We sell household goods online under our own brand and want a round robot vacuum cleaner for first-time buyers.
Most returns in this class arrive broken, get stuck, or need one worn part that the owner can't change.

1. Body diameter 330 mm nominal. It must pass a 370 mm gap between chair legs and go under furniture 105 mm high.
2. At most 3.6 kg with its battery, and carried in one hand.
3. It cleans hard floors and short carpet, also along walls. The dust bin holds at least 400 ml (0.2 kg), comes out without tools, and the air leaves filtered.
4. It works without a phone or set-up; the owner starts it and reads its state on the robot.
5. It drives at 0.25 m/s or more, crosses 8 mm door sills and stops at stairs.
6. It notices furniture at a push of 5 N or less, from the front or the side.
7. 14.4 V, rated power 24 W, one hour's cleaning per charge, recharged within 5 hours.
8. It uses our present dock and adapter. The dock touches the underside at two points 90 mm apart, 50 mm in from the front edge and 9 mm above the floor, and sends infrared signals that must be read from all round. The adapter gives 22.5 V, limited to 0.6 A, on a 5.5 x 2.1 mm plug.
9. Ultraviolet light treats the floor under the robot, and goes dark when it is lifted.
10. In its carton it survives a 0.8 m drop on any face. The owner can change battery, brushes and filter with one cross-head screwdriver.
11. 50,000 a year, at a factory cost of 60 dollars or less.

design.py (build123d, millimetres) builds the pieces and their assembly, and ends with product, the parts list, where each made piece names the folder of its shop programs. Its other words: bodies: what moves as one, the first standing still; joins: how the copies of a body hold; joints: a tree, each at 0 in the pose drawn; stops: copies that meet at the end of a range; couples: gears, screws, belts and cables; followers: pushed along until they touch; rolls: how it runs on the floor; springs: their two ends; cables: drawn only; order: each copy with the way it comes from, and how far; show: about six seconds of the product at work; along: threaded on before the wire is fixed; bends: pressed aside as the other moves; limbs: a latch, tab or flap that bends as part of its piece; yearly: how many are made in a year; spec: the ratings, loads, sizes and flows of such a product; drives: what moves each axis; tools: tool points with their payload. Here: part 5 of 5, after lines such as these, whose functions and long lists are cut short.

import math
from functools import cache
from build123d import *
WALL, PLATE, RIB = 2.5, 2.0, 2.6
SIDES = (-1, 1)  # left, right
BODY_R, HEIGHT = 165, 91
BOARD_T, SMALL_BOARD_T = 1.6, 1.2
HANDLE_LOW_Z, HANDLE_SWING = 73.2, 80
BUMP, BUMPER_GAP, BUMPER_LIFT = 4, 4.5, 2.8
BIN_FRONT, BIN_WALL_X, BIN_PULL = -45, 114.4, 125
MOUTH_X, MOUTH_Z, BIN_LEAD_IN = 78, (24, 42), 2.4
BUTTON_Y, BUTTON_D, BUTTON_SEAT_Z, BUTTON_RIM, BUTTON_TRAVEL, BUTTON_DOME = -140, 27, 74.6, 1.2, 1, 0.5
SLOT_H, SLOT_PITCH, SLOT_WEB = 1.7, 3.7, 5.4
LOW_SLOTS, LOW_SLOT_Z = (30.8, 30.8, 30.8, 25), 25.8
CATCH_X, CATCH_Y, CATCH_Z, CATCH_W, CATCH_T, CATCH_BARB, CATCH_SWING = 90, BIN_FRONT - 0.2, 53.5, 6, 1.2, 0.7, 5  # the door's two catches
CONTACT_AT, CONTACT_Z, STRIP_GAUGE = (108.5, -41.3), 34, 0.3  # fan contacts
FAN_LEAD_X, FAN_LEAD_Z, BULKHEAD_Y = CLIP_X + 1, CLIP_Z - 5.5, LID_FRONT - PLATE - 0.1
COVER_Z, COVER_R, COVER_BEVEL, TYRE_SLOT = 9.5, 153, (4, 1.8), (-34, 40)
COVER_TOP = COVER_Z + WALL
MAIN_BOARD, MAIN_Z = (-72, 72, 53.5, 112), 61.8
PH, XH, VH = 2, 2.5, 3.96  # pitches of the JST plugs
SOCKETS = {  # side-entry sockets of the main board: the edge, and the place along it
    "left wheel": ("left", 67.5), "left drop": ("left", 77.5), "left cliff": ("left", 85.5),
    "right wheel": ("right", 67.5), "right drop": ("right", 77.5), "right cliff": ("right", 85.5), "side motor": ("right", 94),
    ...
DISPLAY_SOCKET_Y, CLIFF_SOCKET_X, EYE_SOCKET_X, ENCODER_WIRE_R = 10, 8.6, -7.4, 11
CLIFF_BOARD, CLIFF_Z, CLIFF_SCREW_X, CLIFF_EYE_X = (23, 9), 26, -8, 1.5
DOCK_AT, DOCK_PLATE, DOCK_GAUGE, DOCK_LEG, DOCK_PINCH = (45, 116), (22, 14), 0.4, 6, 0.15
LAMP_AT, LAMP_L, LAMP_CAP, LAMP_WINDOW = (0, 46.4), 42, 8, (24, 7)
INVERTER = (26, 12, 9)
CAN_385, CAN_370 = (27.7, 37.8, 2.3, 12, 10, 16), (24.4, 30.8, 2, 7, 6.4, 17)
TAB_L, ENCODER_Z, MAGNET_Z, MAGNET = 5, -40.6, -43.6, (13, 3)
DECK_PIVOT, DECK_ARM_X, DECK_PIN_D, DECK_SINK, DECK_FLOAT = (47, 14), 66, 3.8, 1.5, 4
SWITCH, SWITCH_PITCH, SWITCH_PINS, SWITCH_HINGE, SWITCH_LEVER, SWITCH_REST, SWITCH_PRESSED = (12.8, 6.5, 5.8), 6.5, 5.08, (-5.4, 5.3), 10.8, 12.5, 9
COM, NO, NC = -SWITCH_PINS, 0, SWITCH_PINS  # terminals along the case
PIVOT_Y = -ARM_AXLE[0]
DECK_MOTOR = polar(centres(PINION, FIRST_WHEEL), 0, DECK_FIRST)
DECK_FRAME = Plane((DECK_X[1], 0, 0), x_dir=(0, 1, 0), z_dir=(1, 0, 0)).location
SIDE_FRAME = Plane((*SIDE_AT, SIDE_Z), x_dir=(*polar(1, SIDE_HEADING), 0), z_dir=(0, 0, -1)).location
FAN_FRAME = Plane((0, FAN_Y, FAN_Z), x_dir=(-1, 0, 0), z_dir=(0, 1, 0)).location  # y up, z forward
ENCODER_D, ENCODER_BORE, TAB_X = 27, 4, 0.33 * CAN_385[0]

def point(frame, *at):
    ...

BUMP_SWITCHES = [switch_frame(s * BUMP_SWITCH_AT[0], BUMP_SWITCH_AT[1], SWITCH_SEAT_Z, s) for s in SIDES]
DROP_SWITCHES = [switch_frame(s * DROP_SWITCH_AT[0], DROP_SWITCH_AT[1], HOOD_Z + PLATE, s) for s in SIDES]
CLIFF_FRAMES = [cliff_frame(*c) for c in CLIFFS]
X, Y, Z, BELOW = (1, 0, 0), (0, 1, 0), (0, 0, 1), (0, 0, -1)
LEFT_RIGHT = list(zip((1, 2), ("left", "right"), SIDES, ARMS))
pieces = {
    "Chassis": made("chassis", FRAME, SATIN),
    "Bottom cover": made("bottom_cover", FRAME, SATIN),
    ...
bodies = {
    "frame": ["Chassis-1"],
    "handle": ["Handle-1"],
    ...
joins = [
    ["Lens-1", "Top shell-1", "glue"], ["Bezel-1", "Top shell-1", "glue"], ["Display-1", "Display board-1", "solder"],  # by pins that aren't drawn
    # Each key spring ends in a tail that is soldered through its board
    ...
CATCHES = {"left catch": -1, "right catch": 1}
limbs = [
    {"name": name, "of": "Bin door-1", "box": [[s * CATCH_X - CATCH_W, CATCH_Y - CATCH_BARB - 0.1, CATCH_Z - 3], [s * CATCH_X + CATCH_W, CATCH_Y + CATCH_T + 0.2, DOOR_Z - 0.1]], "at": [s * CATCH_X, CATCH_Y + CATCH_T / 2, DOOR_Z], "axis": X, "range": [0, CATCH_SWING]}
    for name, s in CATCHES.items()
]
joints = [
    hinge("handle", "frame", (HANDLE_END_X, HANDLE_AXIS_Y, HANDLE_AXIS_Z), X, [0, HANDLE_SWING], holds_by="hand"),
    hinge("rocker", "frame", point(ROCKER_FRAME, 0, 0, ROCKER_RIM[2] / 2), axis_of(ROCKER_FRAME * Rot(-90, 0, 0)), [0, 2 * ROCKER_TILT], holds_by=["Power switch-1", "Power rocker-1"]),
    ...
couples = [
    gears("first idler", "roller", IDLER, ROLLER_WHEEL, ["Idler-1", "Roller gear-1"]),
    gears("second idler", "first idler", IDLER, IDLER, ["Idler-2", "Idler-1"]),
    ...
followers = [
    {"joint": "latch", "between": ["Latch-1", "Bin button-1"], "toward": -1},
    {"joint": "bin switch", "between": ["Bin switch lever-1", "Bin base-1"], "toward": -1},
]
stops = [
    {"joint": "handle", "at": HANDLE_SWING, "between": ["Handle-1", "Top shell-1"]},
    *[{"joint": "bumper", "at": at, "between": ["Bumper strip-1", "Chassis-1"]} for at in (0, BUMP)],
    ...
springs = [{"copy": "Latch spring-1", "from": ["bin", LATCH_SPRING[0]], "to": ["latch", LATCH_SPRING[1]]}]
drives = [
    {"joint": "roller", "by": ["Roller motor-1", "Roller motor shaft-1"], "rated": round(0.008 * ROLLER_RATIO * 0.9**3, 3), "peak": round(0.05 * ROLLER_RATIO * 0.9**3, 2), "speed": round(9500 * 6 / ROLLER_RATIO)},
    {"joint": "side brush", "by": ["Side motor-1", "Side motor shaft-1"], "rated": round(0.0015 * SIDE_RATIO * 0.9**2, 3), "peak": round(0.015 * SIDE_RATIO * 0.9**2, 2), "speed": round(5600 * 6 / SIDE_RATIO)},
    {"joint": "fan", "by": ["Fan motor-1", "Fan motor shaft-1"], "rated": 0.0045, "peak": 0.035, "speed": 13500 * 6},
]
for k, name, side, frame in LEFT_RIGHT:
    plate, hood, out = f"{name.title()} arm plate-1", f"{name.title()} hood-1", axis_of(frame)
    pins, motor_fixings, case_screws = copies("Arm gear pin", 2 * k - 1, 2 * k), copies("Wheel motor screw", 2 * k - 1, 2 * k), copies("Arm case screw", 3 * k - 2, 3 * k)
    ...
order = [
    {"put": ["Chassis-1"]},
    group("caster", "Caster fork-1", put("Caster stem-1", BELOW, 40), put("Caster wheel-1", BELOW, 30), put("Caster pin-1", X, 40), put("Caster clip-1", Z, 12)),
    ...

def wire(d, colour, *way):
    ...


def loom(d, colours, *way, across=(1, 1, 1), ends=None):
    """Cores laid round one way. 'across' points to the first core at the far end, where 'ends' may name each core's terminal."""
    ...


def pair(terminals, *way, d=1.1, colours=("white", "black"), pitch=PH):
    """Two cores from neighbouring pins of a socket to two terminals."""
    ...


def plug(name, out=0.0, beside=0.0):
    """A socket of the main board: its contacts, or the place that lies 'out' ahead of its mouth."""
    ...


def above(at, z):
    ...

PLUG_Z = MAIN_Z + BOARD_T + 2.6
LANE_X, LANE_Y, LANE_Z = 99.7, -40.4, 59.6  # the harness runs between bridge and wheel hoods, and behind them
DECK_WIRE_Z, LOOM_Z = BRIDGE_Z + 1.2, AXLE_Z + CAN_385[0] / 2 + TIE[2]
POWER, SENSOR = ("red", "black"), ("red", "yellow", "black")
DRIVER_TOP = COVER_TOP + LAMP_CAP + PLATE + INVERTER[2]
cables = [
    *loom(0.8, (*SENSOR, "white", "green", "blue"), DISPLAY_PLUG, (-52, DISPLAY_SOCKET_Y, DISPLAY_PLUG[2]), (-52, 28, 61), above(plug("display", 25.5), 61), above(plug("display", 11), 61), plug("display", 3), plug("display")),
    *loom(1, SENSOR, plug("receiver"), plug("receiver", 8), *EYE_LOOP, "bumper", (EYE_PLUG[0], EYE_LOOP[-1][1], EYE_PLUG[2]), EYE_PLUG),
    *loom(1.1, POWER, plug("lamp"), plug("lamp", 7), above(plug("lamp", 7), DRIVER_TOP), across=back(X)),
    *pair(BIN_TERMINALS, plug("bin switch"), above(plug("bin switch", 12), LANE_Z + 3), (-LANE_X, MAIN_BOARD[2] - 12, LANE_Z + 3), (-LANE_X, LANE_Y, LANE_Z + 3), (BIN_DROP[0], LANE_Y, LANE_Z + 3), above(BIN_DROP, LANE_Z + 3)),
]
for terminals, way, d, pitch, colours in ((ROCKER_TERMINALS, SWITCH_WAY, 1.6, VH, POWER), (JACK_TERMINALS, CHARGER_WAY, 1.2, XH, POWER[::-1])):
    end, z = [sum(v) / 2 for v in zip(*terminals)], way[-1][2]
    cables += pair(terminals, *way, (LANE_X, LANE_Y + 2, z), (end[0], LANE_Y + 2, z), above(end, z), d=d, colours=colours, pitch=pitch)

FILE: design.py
for k, name, s, frame in LEFT_RIGHT:
    colour, load_colour = POWER[-k], POWER[k - 1]  # plus is the right dock plate, and the left pin of the roller's and the fan's socket
    fan_x, roller_x = SOCKETS["fan"][1] + s * VH, SOCKETS["roller"][1] + s * VH
    encoder = point(frame, ENCODER_WIRE_R, 0, ENCODER_Z - SMALL_BOARD_T - 1.3)
    drop = [point(DROP_SWITCHES[k - 1], x, -3.6, SWITCH[2] / 2 + 0.6 * s) for x in (COM, NC)]
    bump = [point(BUMP_SWITCHES[k - 1], x, -3.4, SWITCH[2] / 2 + 0.6 * s) for x in (COM, NO)]
    cliff, front_cliff = [point(CLIFF_FRAMES[j], CLIFF_SOCKET_X, 0, CLIFF_Z + SMALL_BOARD_T + 1.5) for j in (k + 1, k - 1)]
    dock = (s * (DOCK_AT[0] + DOCK_PLATE[0] / 2), DOCK_AT[1] - 4, COVER_Z + DOCK_LEG)
    leaf = (s * CONTACT_AT[0], LANE_Y, CONTACT_Z + STRIP_GAUGE + 1.8)
    driver, lamp_end = (s * (INVERTER[0] / 2 - 4), LAMP_AT[1], DRIVER_TOP), (s * (LAMP_L / 2 - 3), LAMP_AT[1], COVER_TOP + LAMP_CAP)
    fan_tab = point(FAN_FRAME, -s * 1.4, -s * TAB_X, -CAN_385[1] - TAB_L / 2 + 0.4)
    side_tab = point(SIDE_FRAME, -1.2, s * 0.33 * CAN_370[0], -CAN_370[1] - TAB_L / 2)
    roller_tab = point(DECK_FRAME, DECK_MOTOR[0] - 1.4, DECK_MOTOR[1] + s * TAB_X, -CAN_385[1] - TAB_L + 0.7)
    turn_y = -12 + 2 * s  # the roller's leads make a loop, so that the deck can be let down with them plugged in
    roller_way = [(roller_x, turn_y, 61), (roller_tab[0] + 1.5 * (s < 0), turn_y, 61), "deck", *[(roller_tab[0] + 1.5, 3, 49)] * (s < 0)]
    cables += [
        *loom(0.9, (*SENSOR, "orange", "brown"), f"{name} arm", encoder, above(encoder, 40), (encoder[0] - s, PIVOT_Y, LOOM_Z), (s * 100, PIVOT_Y, LOOM_Z), "frame", plug(f"{name} wheel", 28), plug(f"{name} wheel")),
        *[wire(1.1, lead, plug(f"{name} drop", 0, j * PH / 2), plug(f"{name} drop", abs(end[0]) - MAIN_BOARD[1], j * PH / 2), above(end, PLUG_Z), end) for lead, end, j in zip(("white", "black"), drop, SIDES)],
        *loom(1, SENSOR, cliff, above(cliff, PLUG_Z + 2), plug(f"{name} cliff", 16), plug(f"{name} cliff")),
        *loom(1, SENSOR, front_cliff, above(front_cliff, PLUG_Z), plug(f"{name} front cliff", 12), plug(f"{name} front cliff")),
        *pair(bump, plug(f"{name} bump"), plug(f"{name} bump", 8), above(plug(f"{name} bump", 8), 50), (bump[0][0] + s * SWITCH_PINS / 2, bump[0][1], 38)),
        wire(1.3, colour, plug(f"{name} dock", 0, XH / 2), plug(f"{name} dock", 7, XH / 2), above(plug(f"{name} dock", 7, XH / 2), 52), above(dock, 34), dock),
        wire(1.4, load_colour, plug("roller", 0, s * VH), plug("roller", 4, s * VH), (roller_x, 40, 61), *roller_way, roller_tab),
        wire(1.4, load_colour, plug("fan", 0, s * VH), plug("fan", 4, s * VH), (fan_x, 36, DECK_WIRE_Z), (fan_x, -20, DECK_WIRE_Z), (fan_x, -30, LANE_Z), (fan_x, LANE_Y, LANE_Z), above(leaf, LANE_Z), leaf),
        wire(1.4, load_colour, "bin", (s * FAN_LEAD_X, BIN_FRONT - RIB, FAN_LEAD_Z), (s * FAN_LEAD_X, -111, FAN_LEAD_Z), (s * 86, -129, FAN_LEAD_Z - 3), (s * 56, -145, fan_tab[2]), (s * 18, *fan_tab[1:]), fan_tab),
        wire(1.2, "white", driver, above(driver, DRIVER_TOP + 14), above(lamp_end, DRIVER_TOP + 14), lamp_end),
        wire(1.1, colour, plug("side motor", 0, -s * PH / 2), plug("side motor", side_tab[0] - MAIN_BOARD[1] if s > 0 else 5, -s * PH / 2), side_tab),
    ]

product = {
    "name": "Round robot vacuum cleaner",
    "yearly": 50000,
    "pieces": pieces,
    "bodies": bodies,
    "joins": joins,
    "joints": joints,
    "stops": stops,
    "couples": couples,
    "followers": followers,
    "springs": springs,
    "drives": drives,
    "limbs": limbs,
    "bends": [*[[f"Contact leaf-{k}", f"Bin contact-{k}"] for k in (1, 2)], ["Mouth lip-1", "Bin base-1"], ["Mouth lip-1", "Bin door-1"]],
    "rolls": {"along": list(Y), "wheels": [["left wheel", "Tyre-1"], ["right wheel", "Tyre-2"], ["caster wheel", "Caster wheel-1"]]},
    "tools": [{"on": "Bin base-1", "at": [0, -66, 30], "payload_kg": 0.2}],  # a full bin
    "cables": cables,
    "order": order,
    "show": [
        {"move": {"roll": 350, "side brush": -1440, "roller": 1800, "fan": -7200}, "seconds": 2.5, "steady": True},
        {"move": {"bumper": BUMP, "deck": DECK_FLOAT}, "seconds": 0.3},
        {"move": {"bumper": 0, "deck": 0, "roll": 200, "side brush": -2160, "roller": 2700, "fan": -10800}, "seconds": 1.2, "steady": True},
        {"move": {"button": BUTTON_TRAVEL, "handle": HANDLE_SWING}, "seconds": 0.6},
        {"move": {"bin": BIN_PULL}, "seconds": 1},
        {"move": dict.fromkeys(CATCHES, CATCH_SWING), "seconds": 0.1},
        {"move": {"bin door": 80}, "seconds": 0.7},
    ],
    "spec": {
        "size": [2 * BODY_R, 2 * BODY_R, HEIGHT], "grams": 3230, "volts": 14.4, "watts": 24, "run_hours": 1,
        "flows": [{"of": "air", "in": [0, BIN_FRONT - 1, sum(MOUTH_Z) / 2], "out": [20, WALL + 4 - BODY_R, LOW_SLOT_Z + SLOT_PITCH]}],
    },
}
